**Background**
Shops, workshops and small blocks of flats take a 250 A three-phase supply and divide it among branch circuits. Installers need a wall-mounted indoor panel board, sold without breakers, for one three-pole moulded-case main and 18 modular poles. Occupants reset breakers themselves and must reach nothing live.

**Goals**
- Any mix of one-, two- and three-pole branch breakers, with the load spread over the phases.
- 18 neutral and 18 earth wires up to 25 mm², and one feeder of 120 mm² to each.
- At top and bottom: at least ten entries for M20 or M32 glands, and one for M50 or M63.
- The door opens with one finger, at 30 N or less, swings at least 100° and lifts off for wiring. It locks with a key and then holds against a 100 N pull.
- Factory cost at most €160.

**Constraints**
- 2,000 a year.
- 230/400 V, 60 Hz, 250 A; prospective fault current 10 kA; room up to 35 °C.
- At most 470 wide, 620 high and 165 mm deep; at most 20 kg without breakers.
- At least 7 mm of air between phases and from live parts to earthed metal.
- IP20 with the door shut; exposed metal to earth terminal at most 0.1 ohm.
- Branch contacts bear 80 N from a screwdriver.
- Main breaker: 105 wide, 68 deep, 92 mm over its toggle. M8 terminals 35 apart, 24 in front of its back, upper and lower rows 144 apart. M4 fixings 35 × 126.
- Branch breakers: 18 mm a pole, 90 long, with a 45 mm nose. They hook on the edge of an IEC 60715 rail, 17.5 from their middle, and take a comb pin 21 mm in front of it.

**Design reasoning**

**Getting three phases to eighteen poles**

The height limit settles the layout. Eighteen poles in one column take 18 × 18 = 324 mm. In two columns of nine, back to back, they take 162. My box comes to 560 high with two columns, so one column would make it 722, against a limit of 620. I use two columns under the main, with wiring space down both sides.

The breakers' inner ends then stand 27 mm apart, and the supply has to come up between them. Three bars lying flat at contact level would need 3 × 19 + 2 × 7 = 71 mm. Thin bars on edge would fit, but each contact would have to cross other phases. So the bars lie behind the breakers, 35 mm apart to suit the main. Each of the nine rows has one copper riser, standing on L1, L2 and L3 in turn, and a strap on top feeds the breakers to its left and right. Any three neighbouring poles in a column get all three phases.

The bars are 19 × 5 half-hard copper: 250 / 95 = 2.6 A/mm², and 3.6 across a 5 mm tapped hole. At the 9 mm terminal hole the breaker's own terminal shares the current. Risers are 10 × 4. At full load each carries 250 / 3 = 83 A, or 2.1 A/mm². Their width follows from the air gap: 18 − 10 = 8 mm between rows, where 12 mm risers would leave 6 and fail. The strap tips are 5 × 2. A screwdriver's 80 N at mid-tip acts 6.75 mm from the root: 540 N·mm / 3.33 mm³ = 162 MPa. Beside the riser's bend, 14.75 mm from the load, the 10 mm wide part sees 1,180 / 6.67 = 177 MPa. Half-hard copper bears both if bought as R250, which yields at 200 MPa or more, and soft copper doesn't.

A 10 kA fault peaks near 17 kA. Between bars 35 mm apart that gives 2×10⁻⁷ × 17,000² / 0.035 = 1,650 N/m. Over the 178 mm between supports the bars see about 22 MPa. The risers are worse off. At 18 mm spacing up to 167 N acts on one, and on a side riser that is 24 mm from the one screw in its foot: 4 N·m, more than I trust friction to hold. So far I leave them unbraced and rely on breakers that limit the current, but a riser that turns can short two phases. An insulating comb must tie all nine together behind the breakers, worked out for the 17 kA peak and tested; it costs one more mould.

The two bus supports are compression-moulded thermoset, which hardly creeps under a screw. Live screws are sunk from behind and earthed ones from the front, which leaves 8.1 mm of air at the heads.

Neutral and earth use the same 25 × 5 copper bar, with 18 M5 screws and two M10 bolts. The neutral stands on insulators and the earth on brass posts. At the M10 hole 70 mm² remains, or 3.6 A/mm².

**Steel around it**

Stainless sheet would add roughly €3 a kilogram on 13 kg. That is about €39, a quarter of the cost limit, for an indoor box. I take powder-coated DC01. The 1.5 mm parts have about 1.08 m² of sheet, or 12.7 kg. Rails, copper and hardware add about 3, so the board weighs some 16 kg. In 2 mm sheet it would come to 20, with paint and earth leads still to add.

At 2,000 a year I cut and fold the sheet without dedicated press tools. The body has only round holes; it is laser-cut and takes four bends. The end plates are laser-cut too, with concentric slits for their entries, and one plate serves both ends. Each has twelve M20/M32 entries and one M50/M63. Pan, rails, main seat, dead front and door are also laser-cut and folded. The straps, 18,000 a year, earn a small piercing and blanking die. Bars and risers are cropped, bent, drilled and tapped.

Pan, rails and seat are welded into one chassis. The rails copy only the outer lip of a standard rail, since the strap holds a breaker's other end. A breaker therefore hooks on but doesn't clip, and is secure only once its terminal is tight on the strap. The main has one M4 screw at its upper end, and the bars hold its lower end.

The dead front covers everything but the breakers' faces. Its lips stiffen it and carry the hinges and the keeper.

**A door for one finger that still holds 100 N**

A ball catch that holds 100 N needs about 100 N to open, and the limit is 30. So a positive latch takes the pull and a button releases it. The button rocks 12° on a pin 13 mm from its top edge, which moves 13 × sin 12° = 2.7 mm. Its teeth leave a notch in a sprung handle, the handle swings out 35°, and a finger on it turns a lock plate down from behind the keeper. Pushing the handle flat lifts the plate up a 15° ramp, which draws the door 0.8 mm into two soft foam bumpers. The lips' 1.5 mm edges press into only part of each pad, so the force stays below 30 kPa × 79 mm² = 2.4 N each and hardly loads the plate. A quarter turn of the key puts a cam under the wall of the case and blocks the handle.

With 100 N at its very tip the 2 mm lock plate sees about 280 MPa beside its slot. That calls for S355 rather than the box's soft steel. The keeper, also 2 mm, sees about 100 MPa, and its DC01 bears 140. Case, handle and button are chromed zinc die castings, since each combines pivots, stops and thin walls that would be slow to machine.

The hinges hide in the 7 mm between the door's edge and the dead front's lip. A full 18 mm hinge edge would strike that lip at about 76°, so I make it 14. The door then opens 120°, until it meets the corner of the box.

I buy hinges, key cylinder, insulators, posts, studs, weld nuts, grommet, blanking strips, foam pads and screws.

**Putting it together**

Nuts, studs and end plates are welded to the body, and hinge leaves and keeper to their sheets, before coating. Threads and earth faces are masked. The terminal bars go in first. The bus is built on its supports: bars, centre risers, side risers, straps. It is screwed to the chassis, and the chassis is nutted into the box with serrated nuts that cut the paint. The dead front follows, its blanking strips already clipped in, with its earth lead through a grommet. The latch is clamped into the door, and the door is dropped onto its hinge pins while open.

**Against the brief**

- Breakers: met in number and phases. 18 poles and the main have their places, and neighbouring poles get different phases in any mix. A 90 mm breaker clears the risers by only 0.5 mm, which the play of the M5 screws in supports and risers can together use up. That fit isn't shown: the tolerances must be summed and the rails set farther apart to suit. The toggle clears the door by 5.5.
- Terminals: met, 18 ways and a feeder connection on each bar. With every way in use, ring lugs must be under 13 mm wide.
- Entries: met, twelve and one at each end for the ten and one asked.
- Size: met, 420 × 560 × 146 mm of 470 × 620 × 165. Mass: met, about 16 kg of 20.
- Air gaps: met as drawn, 8.0 mm between phases and 8.1 to earthed metal, where 7 is asked. But each riser can turn on its one screw, and two that lean 0.5 mm toward each other use up the margin, so the comb must also space them.
- Fault current: missed, as the unbraced risers don't bear 10 kA on their own. With current-limiting breakers, to be tested.
- Heat: with an estimated 100 W from breakers and 12 W from copper, a closed box would warm by 112 / (0.55 m² × 5.5) = 37 K, to 72 °C in a 35 °C room. So each of the body's sides has 80 vent holes of 8 mm low and 80 high, too small for a finger: 0.008 m² at each level, 0.39 m apart. At a 20 K rise the air inside is 0.07 kg/m³ lighter than the room's and draws with 0.07 × 9.8 × 0.39 = 0.27 Pa. That moves 0.6 × 0.008 × √(0.27 / 1.1) = 0.0024 m³/s, which carries off 0.0024 × 1.1 × 1,005 × 20 = 53 W. The walls shed 0.55 × 5.5 × 20 = 60, which makes up the 112 W. At 55 °C inside, breakers must still be derated and the 250 A is missed. The heat must be tested at 250 A with all wires in, as they cover some of the holes. Holes alone won't hold the 40 °C at which main breakers are commonly rated, since 5 K above the room the walls shed only 0.55 × 5.5 × 5 = 15 of the 112 W, so the board must also name mains that carry 250 A at the temperature measured.
- IP20: met with the door shut. With it open, only when breakers or blanks fill every window. Occupants could touch a live strap through an empty way, so the board comes with two blanking strips of nine poles clipped into its branch windows, and the installer breaks off only the poles that breakers take. A main under 64 mm deep would leave over 12 mm behind its window, enough for a finger, and needs a higher seat.
- Earth path of 0.1 ohm: to be tested.
- Screwdriver load: met with the load at mid-tip, about 180 MPa in the strap beside the riser's bend and 150 in a side riser. At a tip's very end 80 N would give 324 MPa and bend it, so the straps must become 3 mm thick, which brings that to 144.
- One finger: estimated 12 N at the button's middle and 22 N pressed 3 mm lower. To be tested.
- Door swing: met, 120° for the 100° asked. Forced further, the door bends the dead front at the hinges.
- Lift-off: met, once its earth lead is undone.
- Key lock: met. 100 N pull: lock plate and keeper hold by calculation; pivot screw, clamps, welds and dead front to be tested.
- Cost: not costed, so the €160 isn't shown; parts, coating, assembly and each board's share of the tools must be added up. Plain steel, sheet parts without press tools, one end plate for both ends and one terminal bar for two jobs serve it.

One service drawback remains: the foot screws of the three centre risers lie under the risers' own tops, so they need a bit ratchet from the side.

**Unbraced risers and trapped heat**

The model below still lacks the comb and the 3 mm straps. That holds up its release, and so do the tolerance sum, the costing and the fault and heat tests. The model also doesn't yet name mains that carry 250 A at the temperature measured.

design.py (build123d, millimetres) builds the pieces and their assembly, and ends with product, the parts list, where each made piece names the folder of its shop programs. Its other words: bodies: what moves as one, the first standing still; joins: how the copies of a body hold; joints: a tree, each at 0 in the pose drawn; after: joints that move first; holds_by: the pair that keeps a setting, or hand, or load; stops: copies that meet at the end of a range; followers: pushed along until they touch; springs: their two ends; order: each copy with the way it comes from, and how far; show: about six seconds of the product at work; stands: false if it is held, hung or bolted down; mounted: what a wall, door or bench holds; pushed: stays until it is moved on; carries: the load of its use; yearly: how many are made in a year; spec: the ratings, loads, sizes and flows of such a product; turn: leaves its place by turning; harnesses: wires and cables with their ends, holds and runs, cut to length. Part 1 of 2:

FILE: design.py
"""Three-phase panel board for a 250 A moulded-case main and 18 modular poles, as sold: without breakers.

A piece lies on its back: x to the right, y up the wall, z out of the wall. Sizes named _AT are measured from the wall.
"""
from build123d import *


T, THIN, BEND_R = 1.5, 1, 1  # sheet of the box, sheet of the rails, inner bend radius
SEAM = 0.2
M3_CLEAR, M4_CLEAR, M5_CLEAR, M5_LOOSE, M6_CLEAR, M8_CLEAR, M10_CLEAR = 3.4, 4.5, 5.5, 6.5, 6.6, 9, 11
SPRING_WASHER_D, SPRING_WASHER_T = {3: 6.2, 5: 9.2, 6: 11.8, 10: 18.1}, {3: 0.8, 5: 1.2, 6: 1.6, 10: 2.2}
WASHER_T, TOOTHED_T, STUD_FLANGE, THIN_NUT, RING_LUG = {5: 1, 6: 1.6, 8: 2, 10: 2}, 0.6, 1, 3, 1

# Box
W, H, D, RIM, LAP = 420, 560, 120, 20, 18
COVER_SCREWS = [(x, y) for x in (-196, 196) for y in (-230, 230)]
WALL_FIXINGS = [(x, y) for x in (-175, 175) for y in (-235, 235)]  # holes for M8 wall bolts
VENT_D = 8  # too small for a finger
VENTS = [(side * (142 + 12 * row), 18 + 12 * column) for side in (-1, 1) for row in range(10) for column in range(8)]  # in both sides, low and high
KNOCKOUTS = {(50.5, 63.5): [(0, -54)], (20.5, 32.5): [(side * x, y) for y in (-27, -81) for side in (-1, 1) for x in (60, 115, 170)]}
SLIT = 1.1  # under 1 once coated
TIES = ((1.5, 0), (3, 90))  # width and direction of the two ties of a slug, and of a ring

# Chassis
PAN_W, PAN_L, PAN_LIP, PAN_Z, PAN_HOLE = 234, 370, 10, 240, 8.5
PAN_STUDS = [(x, y) for x in (-105, 105) for y in (-163, 163)]
PAN_AT = 2 * T
RAIL_L, RAIL_FOOT, RAIL_WEB, RAIL_LIP, RAIL_WALL = 364, 14, 66, 76, 93  # the foot turns inward
RAIL_AT, STEP_AT = 62, 36  # only the outer lip of a 35 mm DIN rail (IEC 60715): a breaker hooks on it, and its strap holds the other end
BRANCH_X = RAIL_LIP - 35 / 2  # a modular device 90 long clears the risers and the straps' shoulders
SEAT_L, SEAT_EDGE, SEAT_AT = 90, 14, 44
SEAT_Z = PAN_Z + (RAIL_L - SEAT_L) / 2
MAIN_Z, POLE_PITCH = 348, 35  # 250 A frame: terminals 144 apart and 24 above its back, M4 fixings 35 x 126, 92 over its toggle
TERMINAL_Z, TERMINAL_AT = MAIN_Z - 144 / 2, SEAT_AT + 24
MAIN_FIXING = (-POLE_PITCH / 2, MAIN_Z + 126 / 2 - SEAT_Z)
PAD_L, PAD_W, PAD_T = 80, 20, 5

# Bus, in half-hard copper
BUS_Z, ROWS, ROW_PITCH, SUPPORT_Y = 158, 9, 18, 89
SUPPORT_L, SUPPORT_W, SUPPORT_H, SUPPORT_FLOOR, SUPPORT_WELL, SUPPORT_HOLE = 90, 18, 18, 5, 13, 6
PHASES = (-POLE_PITCH, 0, POLE_PITCH)
SUPPORT_SCREWS, SUPPORT_ZS = (-POLE_PITCH / 2, POLE_PITCH / 2), (BUS_Z - SUPPORT_Y, BUS_Z + SUPPORT_Y)
PAD_HOLES = [(x, z - PAN_Z) for z in SUPPORT_ZS for x in SUPPORT_SCREWS]  # in the pan, for the screws' tips
TAPS = [(PHASES[row % 3], (ROWS // 2 - row) * ROW_PITCH) for row in range(ROWS)]  # L1, L2, L3 in turn from the top
BAR_W, BAR_T, BAR_TAIL, BAR_NOSE, BAR_CRANK = 19, 5, 7, 9, 17.5
BAR_AT = PAN_AT + PAD_T + SUPPORT_H
RISER_W, RISER_T, RISER_END, RISER_WEB, RISER_KNEE = 10, 4, 7, 11, 27  # 83 A each at full load
STRAP_L, STRAP_T, STRAP_AT = 53, 2, RAIL_AT + 21
TIP_W, TIP_L = 5, 13.5  # comb pin for a modular breaker's terminal
RISER_H = STRAP_AT - BAR_AT - BAR_T

# Neutral and earth bars, on posts to both sides of the main, their screws toward the door
LINK_W, LINK_T, LINK_X, LINK_Z = 25, 5, 160, H / 2
LINK_FIXING, LINK_END = 68, 12.5
LUG_YS = (LINK_FIXING + 55, LINK_FIXING + 25)  # bar end 25: two M10 for the feeder's lug, with one hole or two, to 120 mm2
LINK_LOW, LINK_HIGH = -LINK_FIXING - LINK_END, LUG_YS[0] + LINK_END
WAY_PITCH = 13  # each screw takes a wire's loop or a ring lug, 1 to 25 mm2
WAYS = [(side * WAY_PITCH / 2, (row - ROWS // 2) * WAY_PITCH) for side in (-1, 1) for row in range(ROWS)]
POST_D, POST_H, POST_THREAD, POST_AT = 30, 30, 10.5, T + WASHER_T[8]
LINK_AT = POST_AT + POST_H

# Dead front and door
FRONT_W, FRONT_H, FRONT_AT = 410, 540, D + T
FRONT_LIP_L, SIDE_LIP_L, SIDE_LIP_X, SIDE_LIP_ROOT = 380, 440, 198.5, 195  # lips that stiffen it and carry hinges and keeper
REST_X, REST_D, REST_L = 150, 6, 12  # pins that stand it on the bottom rim while the screws are out
MAIN_WINDOW, BRANCH_WINDOW = (106, 52), (46, 164)  # 46: the cover window for modular devices
BARRIER_L, BARRIER_T = 110, 0.5
BLANK_W, BLANK_L, BLANK_T = 50, 168, 1.5
DOOR_W, DOOR_H, DOOR_EDGE, DOOR_AT = 414, 552, 18, 143
DOOR_HINGE_EDGE = 14  # swings round the knuckles
DOOR_RELIEF = 0.5
DOOR_SWING = 120  # its hinge edge comes to lie on the corner of the box
BUMPER_D, BUMPER_T, BUMPER_X, BUMPER_Y, BUMPER_SQUEEZE = 10, 3, 180, 268, 0.8  # soft: they take up the lock plate's play and let it turn
# lift-off hinges, hidden between the door's edge and the dead front's lip; shut, the bottom lip keeps the door down
HINGE_L, HINGE_PIN, HINGE_LIFT, HINGE_PLAY = 60, 4, 20, 0.1
LEAF_W, LEAF_T, LEAF_HOLE, LEAF_HOLE_EDGE, LEAF_HOLE_YS = 11, 1.2, 3.5, 4, (-22, 22)
KNUCKLE_R, LEAF_BACK = HINGE_PIN / 2 + LEAF_T, (DOOR_W / 2 - T - SIDE_LIP_X) / 2
HINGE_X, HINGE_AT, HINGE_ZS = -SIDE_LIP_X - LEAF_BACK, DOOR_AT - T - BEND_R - LEAF_W, (H / 2 - 180, H / 2 + 180)
BOND_X, BOND_FRONT_Z, BOND_DOOR_Z = -170, 210, 350  # studs of the door's earth lead
BOND_COVER_Z, BOND_BOX_Z = 160, 170  # the dead front's earth lead comes through it, and is undone before its screws
GROMMET_Z, GROMMET_HOLE, GROMMET_BORE, GROMMET_D, GROMMET_FLANGE = 90, 18, 14, 23, 2

# Latch, about the middle of its bezel on the door's face
LATCH_X = 160
BEZEL_W, BEZEL_L, BEZEL_T = 19, 66, 3
POCKET_W, POCKET_L, LEVER_W = 13, 46, 12.2
HANDLE_TOP, HANDLE_END, BUTTON_TOP, BUTTON_END = 21.8, -9.3, -10.5, -22.6
KEY_Y, BARREL_D, PLUG_D, DIMPLE_D, DIMPLE_DEPTH = -2.5, 8, 6, 9, 0.6
CASE_W, CASE_L, CASE_BACK, FLOOR, FACE_BACK = 16, 52, -13.5, -12, 0.8  # the mechanism behind the bezel
DRAFT, CORE_DRAFT = 1, 1.5
LATCH_PIN, PIN_Z, HANDLE_PIN_Y, BUTTON_PIN_Y = 2, -1.2, 13, -23.5  # the button's pin lies under the bezel, beyond its whole face
LEVER_BORE, HANDLE_SWING, BUTTON_SWING, TONGUE_SWING = 2.1, 35, 12, 56
HANDLE_OVERRUN = -1.5  # lets the teeth snap in
HANDLE_STOPS = [((-5.5, KEY_Y), (3, 6), 3), ((0, 22), (2, 4), 7.4)]  # ledges on the case's floor: place, size, height
BLOCK_L, BLOCK_BACK, BLOCK_DRAFT = 13, -8.5, 4
COLLAR_D, COLLAR_T, EAR_W, EAR_L = 9, 0.8, 3.2, 4.4
NOTCH_ROOT, NOTCH_LIP = (-7.5, -5.3), (-8.5, -8.1)  # this ledge lies square to the line to the button's pin
TOOTH = [(BUTTON_TOP, FACE_BACK), (BUTTON_TOP + 0.3, -4.2), (-8, -5.4), (-7.9, -6.2)]  # slope for the closing handle, then a lead-in
TAIL = [(-8.5, -7.8), (-12, -9.8), (-15.5, -9.8), (-15.6, -12.9), (-17.7, -12.9), (-18, -6), (-25.4, -3), (-25.6, FACE_BACK)]
CHEEK_X, CHEEK_T, CHEEK_SLOT, CHEEK_SLOT_W, CHEEK_ROOF = 3.4, 1.8, (-26.5, -15.5), 3.2, 1.9
FINGER, FINGER_ROOT, FINGER_TIP, FINGER_END, FINGER_SLOT, FINGER_SLOT_W = (3.5, 17), 4.6, 2.5, -17, (7, 19.3), 4
SPRING_D, SPRING_COILS, SPRING_FREE, HANDLE_WIRE, BUTTON_WIRE = 4.5, 10, 18, 0.6, 0.5
SPRING_YS, SPIGOT_D = (8, -13.2), 2.6
CAM_W, CAM_REACH, CAM_WINDOW, CAM_WINDOW_H = 4, 7.6, (-5, 2.6), 5
BOSS_Y, BOSS_D, BOSS_H = 29, 6, 8
CLAMP_W, CLAMP_MOUTH, CLAMP_H, CLAMP_ROOF = 11, 2.7, 9.5, 2.5
PIVOT, PIVOT_D, PLATE_T, PLATE_PLAY, PIVOT_WASHER_D = (-3.7, 13), 5.5, 2, 0.2, 11
PIVOT_END = CASE_BACK - PLATE_T - PLATE_PLAY
PLATE_BACK = PIVOT_END + PLATE_PLAY / 2
CASE_THREADS = [(0, -BOSS_Y, -BOSS_H), (0, BOSS_Y, -BOSS_H), (*PIVOT, PIVOT_END)]
TONGUE_L, TONGUE_W, TONGUE_BEVEL, SLOT_W, SLOT_L, SLOT_RADIUS, SLOT_ANGLE = 30, 12, 5, 5.4, 7, 8, 21
KEEPER_L, KEEPER_T, KEEPER_LAP, KEEPER_Y = 24, 2, 7, PIVOT[1] + 8
RAMP_W, RAMP_L, RAMP_ANGLE = 12, 15, 15  # draws the door in as the lock plate rises
KEEPER_X, KEEPER_AT = LATCH_X + PIVOT[0] + TONGUE_L - KEEPER_LAP, DOOR_AT + PLATE_BACK + PLATE_T

# Middle lines of the folded sections
MID = T / 2
UP = (Align.CENTER, Align.CENTER, Align.MIN)


def channel(width, height, t=T):
    """A U on z = 0; a negative height hangs it under z = 0."""
    x, z = (width - t) / 2, t / 2 if height > 0 else -t / 2
    return [(-x, height), (-x, z), (x, z), (x, height)]


BODY_LINE = [(RIM - W / 2, D - MID), *channel(W, D - MID), (W / 2 - RIM, D - MID)]
END_ACROSS = channel(W - 2 * T, LAP)
END_ALONG = [(MID - D, RIM), (MID - D, MID), (-T - MID, MID), (-T - MID, LAP)]
PAN_LINE = channel(PAN_L, PAN_LIP)
SEAT_LINE = channel(SEAT_L, -SEAT_EDGE)
FRONT_LIP = DOOR_AT - T - BUMPER_T + BUMPER_SQUEEZE - D
FRONT_LINE = channel(FRONT_H, FRONT_LIP)
SIDE_LIP_LINE = channel(2 * SIDE_LIP_X, FRONT_LIP)
DOOR_ALONG = channel(DOOR_H, -DOOR_EDGE)
DOOR_ACROSS = channel(DOOR_W, -DOOR_HINGE_EDGE)[:2] + channel(DOOR_W, -DOOR_EDGE)[2:]
RAIL_LINE = [(x, z - PAN_AT - THIN / 2) for x, z in [
    (RAIL_WALL - RAIL_FOOT, PAN_AT + THIN), (RAIL_WALL - THIN / 2, PAN_AT + THIN), (RAIL_WALL - THIN / 2, STEP_AT),
    (RAIL_WEB + THIN / 2, STEP_AT), (RAIL_WEB + THIN / 2, RAIL_AT), (RAIL_LIP, RAIL_AT)]]
BAR_LINE = [(y - BUS_Z, z - BAR_AT + BAR_T / 2) for y, z in [
    (BUS_Z - SUPPORT_Y - BAR_TAIL, BAR_AT), (TERMINAL_Z - BAR_CRANK, BAR_AT),
    (TERMINAL_Z - BAR_CRANK, TERMINAL_AT), (TERMINAL_Z + BAR_NOSE, TERMINAL_AT)]]
RISER_TOP = [(-RISER_END, RISER_H - RISER_T / 2), (RISER_WEB, RISER_H - RISER_T / 2)]
CENTRE_RISER_LINE = RISER_TOP + [(RISER_WEB, RISER_T / 2), (-RISER_END, RISER_T / 2)]
SIDE_RISER_LINE = RISER_TOP + [(RISER_WEB, RISER_KNEE - RISER_WEB + RISER_T / 2), (RISER_KNEE, RISER_T / 2),
                               (POLE_PITCH + RISER_END, RISER_T / 2)]
KEEPER_LINE = [(0, KEEPER_T / 2), *channel(2 * (SIDE_LIP_X - T - KEEPER_X), D + FRONT_LIP - KEEPER_AT, KEEPER_T)[2:]]
RAMP_KNEE = Vector(-KEEPER_L / 2 - BEND_R, KEEPER_T / 2)
RAMP_LINE = [(0, KEEPER_T / 2), RAMP_KNEE, RAMP_KNEE + Vector(-RAMP_L, 0).rotate(Axis.Z, -RAMP_ANGLE)]


def folded(line, t=T, radius=BEND_R):
    """The section of a sheet that is bent along a middle line."""
    with BuildSketch() as section:
        with BuildLine():
            if len(line) > 2:
                FilletPolyline(*line, radius=radius + t / 2)
            else:
                Line(*line)
        trace(line_width=t)
    return section.sketch


def make_body():
    with BuildPart() as body:
        with BuildSketch(Plane.XZ):
            add(folded(BODY_LINE))
        extrude(amount=H / 2, both=True)
        with Locations(Plane.XY.offset(D)), Locations(*COVER_SCREWS):
            Hole(M5_LOOSE / 2, T)
        with Locations(*WALL_FIXINGS):
            Hole(M8_CLEAR / 2)
        with Locations(Plane.YZ), Locations(*VENTS):
            Hole(VENT_D / 2)
    return body.part


def make_end_plate():
    """Lies as the bottom plate does, its rim toward -y."""
    with BuildPart() as plate:
        with BuildSketch(Plane.YZ):
            add(folded(END_ALONG))
        extrude(amount=W / 2 - 2 * T - BEND_R, both=True)
        with Locations((-W / 2, -D), (W / 2, -D)):  # its rim fits between those of the body
            Box(2 * (RIM + SEAM), 2 * (T + BEND_R), RIM, align=UP, mode=Mode.SUBTRACT)
        with BuildSketch(Plane.XZ.offset(2 * T + BEND_R)):
            add(folded(END_ACROSS))
        extrude(amount=D - 3 * T - 2 * BEND_R)
        with BuildSketch():
            for sizes, places in KNOCKOUTS.items():
                for d, (tie, angle) in zip(sizes, TIES):
                    slits = knockout_slits(d, tie)
                    with Locations(*places):
                        add(slits, rotation=angle)
        extrude(amount=T, mode=Mode.SUBTRACT)
    return plate.part


def knockout_slits(d, tie):
    with BuildSketch() as slits:
        Circle(d / 2)
        Circle(d / 2 - SLIT, mode=Mode.SUBTRACT)
        Rectangle(2 * d, tie, mode=Mode.SUBTRACT)
    return slits.sketch


def make_pan():
    with BuildPart() as pan:
        with BuildSketch(Plane.YZ):
            add(folded(PAN_LINE))
        extrude(amount=PAN_W / 2, both=True)
        with Locations(*PAN_STUDS):
            Hole(PAN_HOLE / 2)
        with Locations(*PAD_HOLES):
            Hole(M5_LOOSE / 2)
    return pan.part


def make_rail():
    with BuildPart() as rail:
        with BuildSketch(Plane.XZ):
            add(folded(RAIL_LINE, THIN))
        extrude(amount=RAIL_L / 2, both=True)
    return rail.part


def make_main_seat():
    with BuildPart() as seat:
        with BuildSketch(Plane.YZ):
            add(folded(SEAT_LINE))
        extrude(amount=RAIL_WEB, both=True)
        with Locations(MAIN_FIXING):
            Hole(M4_CLEAR / 2)
    return seat.part


def make_support_pad():
    with BuildPart() as pad:
        Box(PAD_L, PAD_W, PAD_T, align=UP)
        with Locations(*[(x, 0) for x in SUPPORT_SCREWS]):
            Hole(5 / 2)
    return pad.part


def make_bus_support():
    """Live screws are sunk in from behind and earthed ones from the front."""
    with BuildPart() as support:
        with BuildSketch():
            RectangleRounded(SUPPORT_L, SUPPORT_W, 1.5)
        extrude(amount=SUPPORT_H, taper=DRAFT)
        for face, xs in ((Plane.XY, PHASES), (Plane((0, 0, SUPPORT_H), x_dir=(1, 0, 0), z_dir=(0, 0, -1)), SUPPORT_SCREWS)):
            for d, depth in ((SUPPORT_WELL, SUPPORT_H - SUPPORT_FLOOR), (SUPPORT_HOLE, SUPPORT_H)):
                with BuildSketch(face), Locations(*[(x, 0) for x in xs]):
                    Circle(d / 2)
                extrude(amount=depth, taper=DRAFT, mode=Mode.SUBTRACT)
    return support.part


def make_phase_bar(phase):
    with BuildPart() as bar:
        with BuildSketch(Plane.YZ):
            add(folded(BAR_LINE, BAR_T, BAR_T))
        extrude(amount=BAR_W / 2, both=True)
        with Locations((0, -SUPPORT_Y), (0, SUPPORT_Y), *[(0, y) for _, y in TAPS[phase::3]]):
            Hole(5 / 2)
        with Locations((0, TERMINAL_Z - BUS_Z)):  # for the main's M8 terminal bolt
            Hole(M8_CLEAR / 2)
    return bar.part


def make_riser(line, foot_x):
    with BuildPart() as riser:
        with BuildSketch(Plane.XZ):
            add(folded(line, RISER_T, RISER_T))
        extrude(amount=RISER_W / 2, both=True)
        with Locations((foot_x, 0, 0)):
            Cylinder(M5_CLEAR / 2, RISER_T, align=UP, mode=Mode.SUBTRACT)
        with Locations((0, 0, RISER_H)):  # M5 for the strap's screw
            Hole(5 / 2, RISER_T)
    return riser.part


def make_side_riser():
    return make_riser(SIDE_RISER_LINE, POLE_PITCH)


def make_centre_riser():
    return make_riser(CENTRE_RISER_LINE, 0)


def make_strap():
    with BuildPart() as strap:
        with BuildSketch() as blank:
            Rectangle(STRAP_L, TIP_W)
            Rectangle(STRAP_L - 2 * TIP_L, RISER_W)
            fillet(blank.vertices(), STRAP_T / 2)
            Circle(M5_CLEAR / 2, mode=Mode.SUBTRACT)
        extrude(amount=STRAP_T)
    return strap.part


def make_terminal_bar():
    with BuildPart() as bar:
        with Locations((0, (LINK_LOW + LINK_HIGH) / 2)):
            Box(LINK_W, LINK_HIGH - LINK_LOW, LINK_T, align=UP)
        with Locations(*[(0, y) for y in LUG_YS]):
            Hole(M10_CLEAR / 2)
        with Locations((0, -LINK_FIXING), (0, LINK_FIXING)):
            Hole(M6_CLEAR / 2)
        with Locations(*WAYS):
            Hole(5 / 2)
    return bar.part


def make_dead_front():
    with BuildPart() as front:
        with BuildSketch():
            RectangleRounded(FRONT_W, FRONT_H - 2 * (T + BEND_R), 3)
            with Locations((-FRONT_W / 2, 0), (FRONT_W / 2, 0)):  # reliefs for the side lips
                Rectangle(FRONT_W - 2 * SIDE_LIP_ROOT, SIDE_LIP_L + 2 * T, mode=Mode.SUBTRACT)
        extrude(amount=T)
        for plane, line, length in ((Plane.YZ, FRONT_LINE, FRONT_LIP_L), (Plane.XZ, SIDE_LIP_LINE, SIDE_LIP_L)):
            with BuildSketch(plane):
                add(folded(line))
            extrude(amount=length / 2, both=True)
        with BuildSketch():
            with Locations((0, MAIN_Z - H / 2)):
                Rectangle(*MAIN_WINDOW)
            with Locations((-BRANCH_X, BUS_Z - H / 2), (BRANCH_X, BUS_Z - H / 2)):
                Rectangle(*BRANCH_WINDOW)
            with Locations(*COVER_SCREWS):  # loose, to centre the windows on the breakers
                Circle(M5_LOOSE / 2)
            with Locations((BOND_X, GROMMET_Z - H / 2)):
                Circle(GROMMET_HOLE / 2)
        extrude(amount=T, mode=Mode.SUBTRACT)
    return front.part


def make_barrier():
    with BuildPart() as barrier:
        Box(MAIN_WINDOW[0], BARRIER_L, BARRIER_T, align=UP)
    return barrier.part


def make_blank():
    # its snaps, and the grooves where a pole breaks off, are drawn smooth
    width, length = [size + 0.05 for size in BRANCH_WINDOW]  # its rim grips the window all round
    with BuildPart() as blank:
        Box(BLANK_W, BLANK_L, BLANK_T, align=UP)
        with BuildSketch():
            Rectangle(width, length)
            Rectangle(width - 2 * BLANK_T, length - 2 * BLANK_T, mode=Mode.SUBTRACT)
        extrude(amount=-2 * T)
    return blank.part


def make_keeper():
    with BuildPart() as keeper:
        with BuildSketch(Plane.XZ):
            add(folded(KEEPER_LINE, KEEPER_T))
        extrude(amount=KEEPER_L / 2, both=True)
        with BuildSketch(Plane.YZ):
            add(folded(RAMP_LINE, KEEPER_T))
        extrude(amount=RAMP_W, dir=(1, 0, 0))
    return keeper.part


def make_door():
    corner = T + BEND_R
    with BuildPart() as door:
        with BuildSketch(Plane.XZ):
            add(folded(DOOR_ACROSS))
        extrude(amount=DOOR_H / 2, both=True)
        with Locations((0, -DOOR_H / 2), (0, DOOR_H / 2)):  # the side edges lap the ends of the other two
            Box(DOOR_W - 2 * corner, 2 * corner, 2 * corner, mode=Mode.SUBTRACT)
        with BuildSketch(Plane.YZ):
            add(folded(DOOR_ALONG))
        extrude(amount=DOOR_W / 2 - corner - DOOR_RELIEF, both=True)
        with Locations(*[(0, y, z) for y, z in (DOOR_ALONG[0], DOOR_ALONG[-1])]):
            Box(DOOR_W - 2 * (T + SEAM), T, DOOR_EDGE - corner - 2 * DOOR_RELIEF, align=UP)
        with BuildSketch(), Locations((LATCH_X, 0)):
            RectangleRounded(CASE_W + 0.5, CASE_L + 0.5, 2)
            SlotCenterToCenter(2 * BOSS_Y, BOSS_D + 0.5, rotation=90)
        extrude(amount=-T, mode=Mode.SUBTRACT)
    return door.part


def hinge_leaf():
    """A leaf about the pin's axis, with its knuckle on the lower half."""
    with BuildPart() as leaf:
        with BuildSketch(Plane.YZ.offset(LEAF_BACK)):
            Rectangle(HINGE_L, LEAF_W, align=(Align.CENTER, Align.MIN))
            Rectangle(HINGE_L, KNUCKLE_R, align=Align.MIN, mode=Mode.SUBTRACT)
            with Locations(*[(y, LEAF_W - LEAF_HOLE_EDGE) for y in LEAF_HOLE_YS]):  # for plug welds
                Circle(LEAF_HOLE / 2, mode=Mode.SUBTRACT)
        extrude(amount=-LEAF_T)
        with BuildSketch(Plane.XZ):
            Circle(KNUCKLE_R)
        extrude(amount=HINGE_L / 2)
    return leaf.part


def make_fixed_leaf():
    with BuildPart() as leaf:
        with BuildSketch(Plane.XZ):
            Circle(HINGE_PIN / 2)
        extrude(amount=-HINGE_LIFT)
        chamfer(leaf.edges().sort_by(Axis.Y)[-1], HINGE_PIN / 5)
        add(hinge_leaf())
    return leaf.part


def make_door_leaf():
    with BuildPart() as leaf:
        add(hinge_leaf())
        with Locations(Plane.XZ):
            Hole((HINGE_PIN + HINGE_PLAY) / 2)
    return leaf.part


def make_latch_case(drilled=True):
    with BuildPart() as case:
        with BuildSketch():
            RectangleRounded(BEZEL_W, BEZEL_L, 2)
        extrude(amount=BEZEL_T, taper=3)
        fillet(case.edges().group_by(Axis.Z)[-1], 1)
        with BuildSketch():
            RectangleRounded(CASE_W, CASE_L, 2)
        extrude(amount=CASE_BACK, taper=DRAFT)
        with BuildSketch():
            SlotCenterToCenter(2 * BOSS_Y, BOSS_D, rotation=90)
        extrude(amount=-BOSS_H, taper=DRAFT)
        add(latch_pocket(), mode=Mode.SUBTRACT)
        with BuildSketch(Plane.XY.offset(FLOOR)), Locations((PIVOT[0] - 0.5, PIVOT[1])):  # pad for the pivot's thread
            RectangleRounded(PIVOT_D + 1, PIVOT_D, 0.9)
        extrude(amount=3, taper=CORE_DRAFT)
        for place, size, height in HANDLE_STOPS:
            with BuildSketch(Plane.XY.offset(FLOOR)), Locations(place):
                Rectangle(*size)
            extrude(amount=height, taper=CORE_DRAFT)
        with Locations((*PIVOT, PIVOT_END)):
            Cylinder(PIVOT_D / 2, PLATE_T + PLATE_PLAY, align=UP)
        with Locations(*[(0, y, FLOOR) for y in SPRING_YS]):
            Cone(SPIGOT_D / 2, SPIGOT_D / 3, 2, align=UP)
        with BuildSketch(Plane.XY.offset(CASE_BACK)), Locations((FINGER[0], sum(FINGER_SLOT) / 2)):  # for the drive finger
            Rectangle(FINGER_SLOT_W, FINGER_SLOT[1] - FINGER_SLOT[0])
        extrude(amount=FLOOR - CASE_BACK, mode=Mode.SUBTRACT)
        add(cheek_slots(), mode=Mode.SUBTRACT)
        with BuildSketch(Plane.XY.offset(CASE_BACK)), Locations((CASE_W / 2, sum(CAM_WINDOW) / 2)):  # takes the key's cam
            Rectangle(6, CAM_WINDOW[1] - CAM_WINDOW[0])
        extrude(amount=CAM_WINDOW_H, taper=DRAFT, mode=Mode.SUBTRACT)
        if drilled:
            with Locations((0, HANDLE_PIN_Y, PIN_Z), (0, BUTTON_PIN_Y, PIN_Z)):  # the door's cut-out shuts the pins in
                Cylinder(LEVER_BORE / 2, CASE_W, rotation=(0, 90, 0), mode=Mode.SUBTRACT)
            with Locations(*CASE_THREADS):
                Cylinder(3 / 2, BOSS_H - 0.5, align=UP, mode=Mode.SUBTRACT)
                Cylinder(2.5 / 2, BOSS_H + 1, align=UP, mode=Mode.SUBTRACT)
    return case.part


def latch_pocket():
    with BuildPart() as pocket:
        with BuildSketch(Plane.XY.offset(BEZEL_T)):
            SlotOverall(POCKET_L, POCKET_W, rotation=90)
        extrude(amount=FLOOR - BEZEL_T, taper=CORE_DRAFT)
    return pocket.part


def cheek_slots():
    """Cored from behind, so that the button's cheeks reach under the bezel; their tails stop at the upper ends."""
    with BuildPart() as slots:
        with BuildSketch(Plane.XY.offset(CASE_BACK)), Locations(*[(x, sum(CHEEK_SLOT) / 2) for x in (-CHEEK_X, CHEEK_X)]):
            Rectangle(CHEEK_SLOT_W, CHEEK_SLOT[1] - CHEEK_SLOT[0])
        extrude(amount=CHEEK_ROOF - CASE_BACK, taper=CORE_DRAFT)
    return slots.part


def lever_face(square_end, round_end, spring_y):
    """The face of the handle or the button, flush with the bezel, with its spring's spigot."""
    centre = round_end - LEVER_W / 2 if round_end > square_end else round_end + LEVER_W / 2
    with BuildPart() as face:
        with BuildSketch(Plane.XY.offset(FACE_BACK)):
            with Locations((0, centre)):
                Circle(LEVER_W / 2)
            with Locations((0, (centre + square_end) / 2)):
                Rectangle(LEVER_W, abs(centre - square_end))
        extrude(amount=BEZEL_T - FACE_BACK)
        fillet(face.edges().group_by(Axis.Z)[-1], 0.7)
        with Locations((0, spring_y, FACE_BACK - 2)):
            Cone(SPIGOT_D / 3, SPIGOT_D / 2, 2, align=UP)
    return face.part


def handle_notch():
    """The groove across the handle's end that the button's teeth enter."""
    with BuildPart() as notch:
        with BuildSketch(Plane.YZ):
            Polygon(NOTCH_ROOT, (HANDLE_END, -4), (-POCKET_L, -4), (-POCKET_L, NOTCH_LIP[1]), NOTCH_LIP, align=None)
        extrude(amount=CASE_W / 2, both=True)
    return notch.part


def make_latch_handle(drilled=True):
    with BuildPart() as handle:
        add(lever_face(HANDLE_END, HANDLE_TOP, SPRING_YS[0]))
        with BuildSketch(Plane.XY.offset(FACE_BACK)), Locations((0, HANDLE_END + 0.2 + BLOCK_L / 2)):  # holds the lock barrel
            RectangleRounded(LEVER_W - 0.2, BLOCK_L, 1)
        extrude(amount=BLOCK_BACK - FACE_BACK, taper=BLOCK_DRAFT)
        add(handle_notch(), mode=Mode.SUBTRACT)
        with BuildSketch(Plane.XY.offset(FACE_BACK)), Locations((0, HANDLE_PIN_Y)):  # ears for the pin; the spring passes between them and the block
            with GridLocations(LEVER_W - 0.2 - EAR_W, 0, 2, 1):
                RectangleRounded(EAR_W, EAR_L, 0.8)
        extrude(amount=PIN_Z - EAR_L / 2 - FACE_BACK, taper=DRAFT)
        with Locations((*FINGER, FINGER_END)):  # drives the lock plate
            Cone(FINGER_TIP / 2, FINGER_ROOT / 2, FACE_BACK - FINGER_END, align=UP)
        with Locations((0, KEY_Y, BLOCK_BACK)):
            Cone(BARREL_D / 2 - 0.3, BARREL_D / 2 - 0.7, BEZEL_T - BLOCK_BACK, align=UP, mode=Mode.SUBTRACT)
            Cone(COLLAR_D / 2 + 0.1, COLLAR_D / 2 + 0.05, COLLAR_T, align=UP, mode=Mode.SUBTRACT)  # seat of the barrel's collar
        if drilled:
            with Locations((0, KEY_Y)):
                Hole(BARREL_D / 2)
            with Locations((0, HANDLE_PIN_Y, PIN_Z)):
                Cylinder(LEVER_BORE / 2, CASE_W, rotation=(0, 90, 0), mode=Mode.SUBTRACT)
    return handle.part


def make_latch_button(drilled=True):
    """A lever: two cheeks carry its teeth and its pin; pressed, they land on the case's floor."""
    with BuildPart() as button:
        with BuildSketch(Plane.YZ):
            Polygon(*reversed(TOOTH + TAIL), align=None)
        extrude(amount=LEVER_W / 2, both=True)
        with BuildSketch(Plane.XY.offset(FACE_BACK)), Locations((-CHEEK_X, BUTTON_TOP), (CHEEK_X, BUTTON_TOP)):
            Rectangle(CHEEK_T, POCKET_L)
        extrude(amount=-CASE_W, taper=DRAFT, mode=Mode.INTERSECT)
        add(lever_face(BUTTON_TOP, BUTTON_END, SPRING_YS[1]))
        ball = DIMPLE_D ** 2 / (8 * DIMPLE_DEPTH) + DIMPLE_DEPTH / 2
        with Locations((0, (BUTTON_TOP + BUTTON_END) / 2, BEZEL_T - DIMPLE_DEPTH + ball)):
            Sphere(ball, rotation=(90, 0, 0), mode=Mode.SUBTRACT)
        if drilled:
            with Locations((0, BUTTON_PIN_Y, PIN_Z)):
                Cylinder(LEVER_BORE / 2, CASE_W, rotation=(0, 90, 0), mode=Mode.SUBTRACT)
    return button.part


def make_lock_plate():
    with BuildPart() as plate:
        with BuildSketch() as blank:
            with Locations(((TONGUE_L - TONGUE_W / 2) / 2, 0)):
                Rectangle(TONGUE_L + TONGUE_W / 2, TONGUE_W)
            with Locations((-TONGUE_W / 2, 0)):
                Rectangle(TONGUE_W + SLOT_RADIUS, TONGUE_W, align=Align.MIN)
            chamfer(blank.vertices().group_by(Axis.X)[-1].sort_by(Axis.Y)[-1], TONGUE_BEVEL)  # the corner that leaves the keeper last
            fillet(blank.vertices(), 2)
            Circle((PIVOT_D + PLATE_PLAY) / 2, mode=Mode.SUBTRACT)
            with PolarLocations(SLOT_RADIUS, 1, SLOT_ANGLE):
                SlotOverall(SLOT_L, SLOT_W, mode=Mode.SUBTRACT)
        extrude(amount=PLATE_T)
    return plate.part


def make_pivot_washer():
    return make_ring(M3_CLEAR - 0.2, PIVOT_WASHER_D, PLATE_T)


def make_latch_clamp():
    """A cap that stands on the door round one boss, open toward the case."""
    with BuildPart() as clamp:
        for width, reach, height, mode in ((CLAMP_W, CLAMP_MOUTH, CLAMP_H, Mode.ADD), (BOSS_D + 0.6, CLAMP_W, CLAMP_H - CLAMP_ROOF, Mode.SUBTRACT)):
            with BuildSketch():
                Circle(width / 2)
                Rectangle(width, reach, align=(Align.CENTER, Align.MAX))
                split(bisect_by=Plane.XZ.offset(reach), keep=Keep.BOTTOM)
            extrude(amount=height, taper=CORE_DRAFT, mode=mode)
        with BuildSketch(Plane.XY.offset(CLAMP_H)):
            Circle(M3_CLEAR / 2)
        extrude(amount=-CLAMP_ROOF, taper=CORE_DRAFT, mode=Mode.SUBTRACT)
    return clamp.part


def make_ring(bore, outside, length):
    with BuildPart() as ring:
        Cylinder(outside / 2, length, align=UP)
        Hole(bore / 2)
    return ring.part


def make_spring(wire):
    return make_ring(SPRING_D - 2 * wire, SPRING_D, FACE_BACK - FLOOR)


def make_pin(d, length):
    with BuildPart() as pin:
        Cylinder(d / 2, length, align=UP)
    return pin.part


def make_lock_barrel():
    # pressed in by its collar, up to its seat; the knurl is drawn smooth
    with BuildPart() as barrel:
        Cylinder(BARREL_D / 2 + 0.025, BEZEL_T - BLOCK_BACK + 0.3, align=UP)
        chamfer(barrel.edges().sort_by(Axis.Z)[-1], 0.3)
        Cylinder(COLLAR_D / 2, COLLAR_T, align=UP)
        Hole(PLUG_D / 2)
    return barrel.part


def make_lock_plug():
    with BuildPart() as plug:
        with BuildSketch(Plane.XY.offset(BLOCK_BACK - 0.1)):
            SlotCenterPoint((0, (CAM_REACH - CAM_W / 2) / 2), (0, 0), CAM_W)
        extrude(amount=-T)
        chamfer(plug.edges().group_by(Axis.Z)[-1], 0.4)  # leads the cam under the case's wall
        with Locations((0, 0, BLOCK_BACK - 0.1 - T)):
            Cylinder(PLUG_D / 2 + 0.4, T, align=UP)
        with Locations((0, 0, BLOCK_BACK - 0.1)):
            Cylinder(PLUG_D / 2 - 0.03, BEZEL_T - BLOCK_BACK, align=UP)
        with Locations((0, 0, BEZEL_T)):
            Box(1.2, 4, 18, mode=Mode.SUBTRACT)
    return plug.part


def make_screw(d, length):
    """Pan head, cross recess."""
    head, height = {3: (5.6, 2.4), 5: (9.5, 3.7)}[d]
    with BuildPart() as screw:
        Cylinder(head / 2, height, align=UP)
        fillet(screw.edges().sort_by(Axis.Z)[-1], 0.55 * height)
        with Locations((0, 0, -length)):
            Cylinder(d / 2, length, align=UP)
        with BuildSketch(Plane.XY.offset(height)):
            Rectangle(d, d / 5)
            Rectangle(d / 5, d)
        extrude(amount=-height / 2, mode=Mode.SUBTRACT)
    return screw.part


def make_terminal_screw():
    """M5 x 12 with a captive spring washer and a plain one, which lies on z = 0."""
    washers = WASHER_T[5] + SPRING_WASHER_T[5]
    with BuildPart() as screw:
        add(Pos(Z=washers) * make_screw(5, 12))
        Cylinder(SPRING_WASHER_D[5] / 2, washers, align=UP)
        Cylinder(10 / 2, WASHER_T[5], align=UP)
    return screw.part


def make_button_screw(d, length):
    """Button head, hexagon socket."""
    head, height, key = {3: (5.7, 1.65, 2), 5: (9.5, 2.75, 3)}[d]
    with BuildPart() as screw:
        Cylinder(head / 2, height, align=UP)
        fillet(screw.edges().sort_by(Axis.Z)[-1], 0.85 * height)
        with Locations((0, 0, -length)):
            Cylinder(d / 2, length, align=UP)
        with BuildSketch(Plane.XY.offset(height)):
            RegularPolygon(key / 2, 6, major_radius=False)
        extrude(amount=-0.6 * height, mode=Mode.SUBTRACT)
    return screw.part


def make_nut(d, flats, height, sides=6):
    with BuildPart() as nut:
        with BuildSketch():
            RegularPolygon(flats / 2, sides, major_radius=False)
            Circle(d / 2, mode=Mode.SUBTRACT)
        extrude(amount=height)
    return nut.part


def make_flange_nut():
    # M6; the teeth under its flange, which cut through the paint, are drawn smooth
    with BuildPart() as nut:
        Cylinder(14.2 / 2, 2, align=UP)
        chamfer(nut.edges().sort_by(Axis.Z)[-1], 0.9)
        add(make_nut(6, 10, 6))
        Hole(6 / 2)
    return nut.part


def make_lock_nut():
    """M6, with a nylon insert."""
    with BuildPart() as nut:
        Cylinder(9.4 / 2, 7, align=UP)
        chamfer(nut.edges().sort_by(Axis.Z)[-1], 0.7)
        add(make_nut(6, 10, 5.2))
        Hole(6 / 2)
    return nut.part


def make_bolt(d, length):
    flats, height = {6: (10, 4), 10: (16, 6.4)}[d]
    with BuildPart() as bolt:
        with BuildSketch():
            RegularPolygon(flats / 2, 6, major_radius=False)
        extrude(amount=height)
        with Locations((0, 0, -length)):
            Cylinder(d / 2, length, align=UP)
    return bolt.part


def make_standoff():
    with BuildPart() as post:
        Cylinder(5.9, POST_H, align=UP)
        chamfer(post.edges().filter_by(GeomType.CIRCLE), 0.8)
        add(make_nut(6, 10, POST_H), rotation=(0, 0, 30), mode=Mode.INTERSECT)
    return post.part


def make_insulator():
    with BuildPart() as post:
        Cylinder(0.4 * POST_D, POST_H, align=UP)
        with BuildSketch(Plane.XY.offset(0.3 * POST_H)):
            RegularPolygon(POST_D / 2, 8)
        extrude(amount=0.4 * POST_H)
        with Locations((0, 0, 0), (0, 0, POST_H)):
            Cylinder(6 / 2, 2 * POST_THREAD, mode=Mode.SUBTRACT)
    return post.part


def make_grommet():
    with BuildPart() as grommet:
        with Locations((0, 0, 0), (0, 0, -T - GROMMET_FLANGE)):
            Cylinder(GROMMET_D / 2, GROMMET_FLANGE, align=UP)
        fillet(grommet.edges(), 0.4 * GROMMET_FLANGE)
        with Locations((0, 0, -T)):
            Cylinder(GROMMET_HOLE / 2, T, align=UP)
        Hole(GROMMET_BORE / 2)
        fillet(grommet.edges(Select.LAST).filter_by(GeomType.CIRCLE), 0.2 * GROMMET_FLANGE)
    return grommet.part


def make_stud(d, length):
    with BuildPart() as stud:
        Cylinder((d + 1.5) / 2, STUD_FLANGE, align=UP)
        Cylinder(d / 2, length, align=UP)
        chamfer(stud.edges().sort_by(Axis.Z)[-1], 0.5)
    return stud.part


def make_bumper():
    with BuildPart() as bumper:
        Cylinder(BUMPER_D / 2, BUMPER_T, align=(Align.CENTER, Align.CENTER, Align.MAX))
    return bumper.part


def at(x, z, out, turn=0):
    """Stands a piece up x to the right of the middle, z high and so far out from the wall."""
    return Plane((-out, -x, z), x_dir=RIGHT, z_dir=FRONT).location * Rot(0, 0, turn)


def latch(x=0, y=0, z=0):
    return at(LATCH_X + x, H / 2 + y, DOOR_AT + z)

FRONT, REAR, LEFT, RIGHT, ABOVE, BELOW = (-1, 0, 0), (1, 0, 0), (0, 1, 0), (0, -1, 0), (0, 0, 1), (0, 0, -1)
BACKWARD, SIDEWAYS = Rot(0, 180, 0), Rot(0, 90, 0)
ON_WASHER = {d: Pos(Z=t) for d, t in SPRING_WASHER_T.items()}
EARTH, NEUTRAL = LINKS = [at(x, LINK_Z, LINK_AT) for x in (-LINK_X, LINK_X)]
POSTS = [link * Pos(0, y, -POST_H) for link in LINKS for y in (-LINK_FIXING, LINK_FIXING)]
POST_BOLTS = [post * Pos(Z=POST_H + LINK_T) for post in POSTS]
LUGS = [link * Pos(0, y, LINK_T) for link in LINKS for y in LUG_YS]
SUPPORT_FIXINGS = [at(x, z, PAN_AT + PAD_T + SUPPORT_FLOOR) for z in SUPPORT_ZS for x in SUPPORT_SCREWS]
BAR_FIXINGS = [at(x, z, BAR_AT - SUPPORT_FLOOR) * BACKWARD for z in SUPPORT_ZS for x in PHASES]
RISER_FEET = [at(x, BUS_Z + y, BAR_AT + BAR_T + RISER_T) for x, y in TAPS]
STRAP_JOINTS = [at(0, BUS_Z + y, STRAP_AT + STRAP_T) for _, y in TAPS]
COVER_FIXINGS = [at(x, H / 2 + y, FRONT_AT) for x, y in COVER_SCREWS]
BONDS = [at(BOND_X, BOND_FRONT_Z, FRONT_AT), at(BOND_X, BOND_DOOR_Z, DOOR_AT - T) * BACKWARD,
         at(BOND_X, BOND_COVER_Z, FRONT_AT), at(T - W / 2, BOND_BOX_Z, D / 2) * SIDEWAYS]
BOND_SEAT = STUD_FLANGE + THIN_NUT  # each ring lug is clamped between a base nut and a plain washer
BOND_NUTS = [place * Pos(Z=BOND_SEAT + RING_LUG + WASHER_T[6]) for place in BONDS]
CLAMPS = [latch(0, 0, -T) * Rot(0, 0, turn) * Pos(0, BOSS_Y) * BACKWARD for turn in (180, 0)]

if __name__ == "__main__":
    end_plate, rail, pad, support = make_end_plate(), make_rail(), make_support_pad(), make_bus_support()
    side_riser, centre_riser, strap = make_side_riser(), make_centre_riser(), make_strap()
    terminal_bar, way_screw, fixed_leaf, door_leaf = make_terminal_bar(), make_terminal_screw(), make_fixed_leaf(), make_door_leaf()
    stud, weld_nut, bus_screw = make_stud(6, 12), make_nut(5, 9, 4.2, 4), make_screw(5, 12)
    lock_washer = {d: make_ring(d + 0.1, SPRING_WASHER_D[d], t) for d, t in SPRING_WASHER_T.items()}
    assembly = Compound(children=[
        at(0, H / 2, 0) * make_body(),  # Body-1
        Rot(0, 0, -90) * end_plate,  # End plate-1
        Pos(0, 0, H) * Rot(0, 0, -90) * BACKWARD * end_plate,  # End plate-2
        *[at(x, H / 2 + y, D - T) * BACKWARD * weld_nut for x, y in COVER_SCREWS],  # Cover nut
        *[at(x, PAN_Z + y, T) * stud for x, y in PAN_STUDS],  # Chassis stud
        *[at(x, PAN_Z + y, PAN_AT) * make_flange_nut() for x, y in PAN_STUDS],  # Chassis nut
        at(0, PAN_Z, T) * make_pan(),  # Pan-1
        *[at(0, PAN_Z, PAN_AT, turn) * rail for turn in (0, 180)],  # Rail
        at(0, SEAT_Z, SEAT_AT) * make_main_seat(),  # Main seat-1
        at(MAIN_FIXING[0], SEAT_Z + MAIN_FIXING[1], SEAT_AT - T, 45) * BACKWARD * make_nut(4, 7, 3.5, 4),  # Seat nut-1
        *[at(0, z, PAN_AT) * pad for z in SUPPORT_ZS],  # Support pad
        *[at(0, z, PAN_AT + PAD_T) * support for z in SUPPORT_ZS],  # Bus support
        *[place * lock_washer[5] for place in SUPPORT_FIXINGS],  # Support washer
        *[place * ON_WASHER[5] * bus_screw for place in SUPPORT_FIXINGS],  # Support screw
        at(PHASES[0], BUS_Z, BAR_AT) * make_phase_bar(0),  # Phase bar L1-1
        at(PHASES[1], BUS_Z, BAR_AT) * make_phase_bar(1),  # Phase bar L2-1
        at(PHASES[2], BUS_Z, BAR_AT) * make_phase_bar(2),  # Phase bar L3-1
        *[place * lock_washer[5] for place in BAR_FIXINGS],  # Bar washer
        *[place * ON_WASHER[5] * bus_screw for place in BAR_FIXINGS],  # Bar screw
        *[at(0, BUS_Z + y, BAR_AT + BAR_T, 0 if x > 0 else 180) * side_riser for x, y in TAPS if x],  # Side riser
        *[at(0, BUS_Z + y, BAR_AT + BAR_T) * centre_riser for x, y in TAPS if not x],  # Centre riser
        *[at(0, BUS_Z + y, STRAP_AT) * strap for _, y in TAPS],  # Branch strap
        *[place * lock_washer[5] for place in RISER_FEET + STRAP_JOINTS],  # Joint washer
        *[place * ON_WASHER[5] * bus_screw for place in RISER_FEET],  # Joint screw
        *[place * ON_WASHER[5] * make_screw(5, 8) for place in STRAP_JOINTS],  # Strap screw
        *[place * Pos(Z=-WASHER_T[8]) * stud for place in POSTS],  # Post stud
        *[place * BACKWARD * make_ring(8.4, 24, WASHER_T[8]) for place in POSTS],  # Post washer
        *[place * make_standoff() for place in POSTS[:2]],  # Earth post
        *[place * make_insulator() for place in POSTS[2:]],  # Neutral insulator
        EARTH * terminal_bar,  # Earth bar-1
        NEUTRAL * terminal_bar,  # Neutral bar-1
        *[place * lock_washer[6] for place in POST_BOLTS],  # Post lock washer
        *[place * ON_WASHER[6] * make_bolt(6, 16) for place in POST_BOLTS],  # Post bolt
        *[link * Pos(x, y, LINK_T) * way_screw for link in LINKS for x, y in WAYS],  # Terminal screw
        *[place * Pos(Z=-LINK_T) * BACKWARD * make_bolt(10, 30) for place in LUGS],  # Lug bolt
        *[place * make_ring(10.5, 20, WASHER_T[10]) for place in LUGS],  # Lug washer
        *[place * Pos(Z=WASHER_T[10]) * lock_washer[10] for place in LUGS],  # Lug lock washer
        *[place * Pos(Z=WASHER_T[10]) * ON_WASHER[10] * make_nut(10, 16, 8.4) for place in LUGS],  # Lug nut
        at(0, H / 2, D) * make_dead_front(),  # Dead front-1
        at(0, MAIN_Z + (MAIN_WINDOW[1] + BARRIER_L) / 2, D - BARRIER_T) * make_barrier(),  # Barrier-1
        *[at(x, BUS_Z, FRONT_AT) * make_blank() for x in (-BRANCH_X, BRANCH_X)],  # Blank
        *[at(x, RIM + REST_D / 2, D - REST_L) * make_pin(REST_D, REST_L) for x in (-REST_X, REST_X)],  # Rest pin
        at(BOND_X, GROMMET_Z, FRONT_AT) * make_grommet(),  # Grommet-1
        *[place * make_ring(5.3, 10, TOOTHED_T) for place in COVER_FIXINGS],  # Cover washer
        *[place * Pos(Z=TOOTHED_T) * make_button_screw(5, 10) for place in COVER_FIXINGS],  # Cover screw
        at(KEEPER_X, H / 2 + KEEPER_Y, KEEPER_AT) * make_keeper(),  # Keeper-1
        *[at(HINGE_X, z, HINGE_AT) * fixed_leaf for z in HINGE_ZS],  # Fixed leaf
        *[at(HINGE_X, z, HINGE_AT, 180) * door_leaf for z in HINGE_ZS],  # Door leaf
        at(0, H / 2, DOOR_AT) * make_door(),  # Door-1
        *[at(BUMPER_X, H / 2 + side * BUMPER_Y, DOOR_AT - T) * make_bumper() for side in (-1, 1)],  # Bumper
        *[place * make_stud(6, 16) for place in BONDS],  # Earth stud
        *[place * Pos(Z=STUD_FLANGE) * make_nut(6, 10, THIN_NUT) for place in BONDS],  # Earth base nut
        *[place * BACKWARD * make_ring(6.4, 12, WASHER_T[6]) for place in BOND_NUTS],  # Earth washer
        *[place * make_lock_nut() for place in BOND_NUTS],  # Earth nut
        latch() * make_latch_case(),  # Latch case-1
        latch() * make_latch_handle(),  # Latch handle-1
        latch() * make_latch_button(),  # Latch button-1
        *[latch(-CASE_W / 2, y, PIN_Z) * SIDEWAYS * make_pin(LATCH_PIN, CASE_W) for y in (HANDLE_PIN_Y, BUTTON_PIN_Y)],  # Latch pin
        latch(0, SPRING_YS[0], FLOOR) * make_spring(HANDLE_WIRE),  # Latch spring-1
        latch(0, SPRING_YS[1], FLOOR) * make_spring(BUTTON_WIRE),  # Button spring-1
        latch(0, KEY_Y, BLOCK_BACK) * make_lock_barrel(),  # Lock barrel-1
        latch(0, KEY_Y) * make_lock_plug(),  # Lock plug-1
        latch(*PIVOT, PLATE_BACK) * make_lock_plate(),  # Lock plate-1
        latch(*PIVOT, PIVOT_END) * BACKWARD * make_pivot_washer(),  # Pivot washer-1
        latch(*PIVOT, PIVOT_END - PLATE_T) * BACKWARD * make_button_screw(3, 8),  # Pivot screw-1
        *[place * make_latch_clamp() for place in CLAMPS],  # Latch clamp
        *[place * Pos(Z=CLAMP_H) * lock_washer[3] for place in CLAMPS],  # Clamp washer
        *[place * Pos(Z=CLAMP_H) * ON_WASHER[3] * make_screw(3, 10) for place in CLAMPS],  # Clamp screw
    ])


def copies(name, count, first=1):
    return [f"{name}-{n}" for n in range(first, first + count)]


def made(folder, material, finish):
    return {"folder": folder, "material": material, "finish": finish}


def thread(male, d, low, high):
    return {"male": male, "d": d, "pitch": {4: 0.7, 5: 0.8, 6: 1}[d], "from": [0, 0, low], "to": [0, 0, high]}


def weld_stud(d, length):
    return {"bought": f"weld stud M{d} x {length}, ISO 13918 PT, steel 4.8, copper plated", "material": "mild steel S235",
            "finish": "copper plated steel", "threads": [thread(True, d, STUD_FLANGE, length)]}


def square_weld_nut(d, height):
    return {"bought": f"square weld nut M{d}, DIN 928", "material": "mild steel S235", "finish": PAINT, "threads": [thread(False, d, 0, height)]}


def ring_lug(n, out):
    """The end of an earth lead on stud n."""
    foot, seat = BONDS[n - 1].position, (BONDS[n - 1] * Pos(Z=BOND_SEAT)).position
    return {"on": f"Earth stud-{n}", "by": "ring M6", "at": seat, "out": out, "row": (seat - foot).normalized()}


def over_lug(n):
    return f"Earth washer-{n}", f"Earth nut-{n}"


def put(way, travel, *lots):
    """One step for each lot, all from the same side."""
    return [{"put": [lot] if isinstance(lot, str) else lot, "from": way, "travel": travel} for lot in lots]


def group(name, first, *steps):
    return {"group": name, "steps": [{"put": [first]}, *steps]}


PAINT = "#c9cabd paint"
CYLINDER = {"bought": "miniature wafer lock cylinder 8 x 12, knurled, with cam, quarter turn, 2 keys", "material": "zinc", "finish": "chrome"}
HINGE = {"bought": "lift-off butt hinge 60 x 22 x 1.2, pin 4, left, plain steel, to weld", "material": "mild steel S235", "finish": PAINT}

product = {
    "name": "Three-phase panel board, 250 A main, 18 branch poles",
    "yearly": 2000,
    "pieces": {
        "Body": made("body", "steel DC01", PAINT),
        "End plate": made("end_plate", "steel DC01", PAINT),
        "Pan": made("pan", "steel DC01", PAINT),
        "Rail": made("rail", "steel DC01", PAINT),
        "Main seat": made("main_seat", "steel DC01", PAINT),
        "Support pad": made("support_pad", "mild steel S235", PAINT),
        "Bus support": made("bus_support", "BMC", "black plastic"),
        "Phase bar L1": made("phase_bar_l1", "copper ETP", "copper"),
        "Phase bar L2": made("phase_bar_l2", "copper ETP", "copper"),
        "Phase bar L3": made("phase_bar_l3", "copper ETP", "copper"),
        "Side riser": made("side_riser", "copper ETP", "copper"),
        "Centre riser": made("centre_riser", "copper ETP", "copper"),
        "Branch strap": made("strap", "copper ETP", "copper"),
        "Earth bar": made("terminal_bar", "copper ETP", "copper"),
        "Neutral bar": made("terminal_bar", "copper ETP", "copper"),
        "Dead front": made("dead_front", "steel DC01", PAINT),
        "Barrier": made("barrier", "vulcanised fibre", "#14463c plastic"),  # dyed fibre, with no coat
        "Blank": {"bought": "blanking strip for a 46 x 164 window, 9 poles, snap-in, breaks off by the pole, flame-retardant ABS",
                  "material": "ABS", "finish": "#c9cabd plastic", "grams": 15},
        "Keeper": made("keeper", "steel DC01", PAINT),
        "Door": made("door", "steel DC01", PAINT),
        "Latch case": made("latch_case", "zinc", "chrome"),
        "Latch handle": made("latch_handle", "zinc", "chrome"),
        "Latch button": made("latch_button", "zinc", "chrome"),
        "Latch spring": made("latch_spring", "stainless steel 304", "stainless steel"),
        "Button spring": made("button_spring", "stainless steel 304", "stainless steel"),
        "Lock plate": made("lock_plate", "structural steel S355", "zinc steel"),
        "Pivot washer": made("pivot_washer", "structural steel S355", "zinc steel"),
        "Latch clamp": made("latch_clamp", "zinc", "zinc"),
        "Bumper": {"bought": "self-adhesive foam pad 10 x 3, soft closed-cell EPDM, 30 kPa at 25%", "material": "foam", "finish": "black rubber"},
        "Lock barrel": CYLINDER,
        "Lock plug": CYLINDER,
        "Fixed leaf": HINGE,
        "Door leaf": HINGE,
        "Chassis stud": weld_stud(6, 12),
        "Post stud": weld_stud(6, 12),
        "Earth stud": weld_stud(6, 16),
        "Rest pin": {"bought": "weld pin 6 x 12, plain, without flange, steel", "material": "mild steel S235", "finish": PAINT},
        "Cover nut": square_weld_nut(5, 4.2),
        "Seat nut": square_weld_nut(4, 3.5),
        "Chassis nut": {"bought": "serrated flange nut M6, class 8, zinc plated, DIN 6923", "material": "steel, class 8",
                        "finish": "zinc steel", "threads": [thread(False, 6, 0, 6)]},  # these four bond the chassis to the box's studs
        "Earth post": {"bought": "hexagon standoff M6 x 30, female-female, 10 across flats, brass", "material": "brass", "finish": "brass",
                       "threads": [thread(False, 6, end, POST_H / 2) for end in (0, POST_H)]},
        "Neutral insulator": {"bought": "busbar insulator 30 high M6", "material": "BMC with brass inserts", "finish": "red plastic", "grams": 33,
                              "threads": [thread(False, 6, 0, POST_THREAD), thread(False, 6, POST_H, POST_H - POST_THREAD)]},
        "Post washer": {"bought": "large or penny washer ISO7093 M8, 24 x 2, zinc steel", "material": "mild steel", "finish": "zinc steel"},
        "Terminal screw": {"bought": "pan head screw M5 x 12, cross recess, with captive spring and plain washers, JIS B 1188",
                           "material": "zinc steel", "finish": "zinc steel", "threads": [thread(True, 5, 0, -9.8)]},
        "Cover washer": {"bought": "toothed lock washer M5, DIN 6797 A", "material": "spring steel", "finish": "zinc steel"},
        "Grommet": {"bought": "rubber grommet for a 18 mm hole, 18 x 14, 1.5 mm panel", "material": "rubber", "finish": "black rubber"},
        **{name: {"bought": f"spring lock washer M{d}, DIN 127 B", "material": "spring steel", "finish": "zinc steel"}
           for name, d in {"Clamp washer": 3, "Joint washer": 5, "Support washer": 5, "Bar washer": 5,
                           "Post lock washer": 6, "Lug lock washer": 10}.items()},
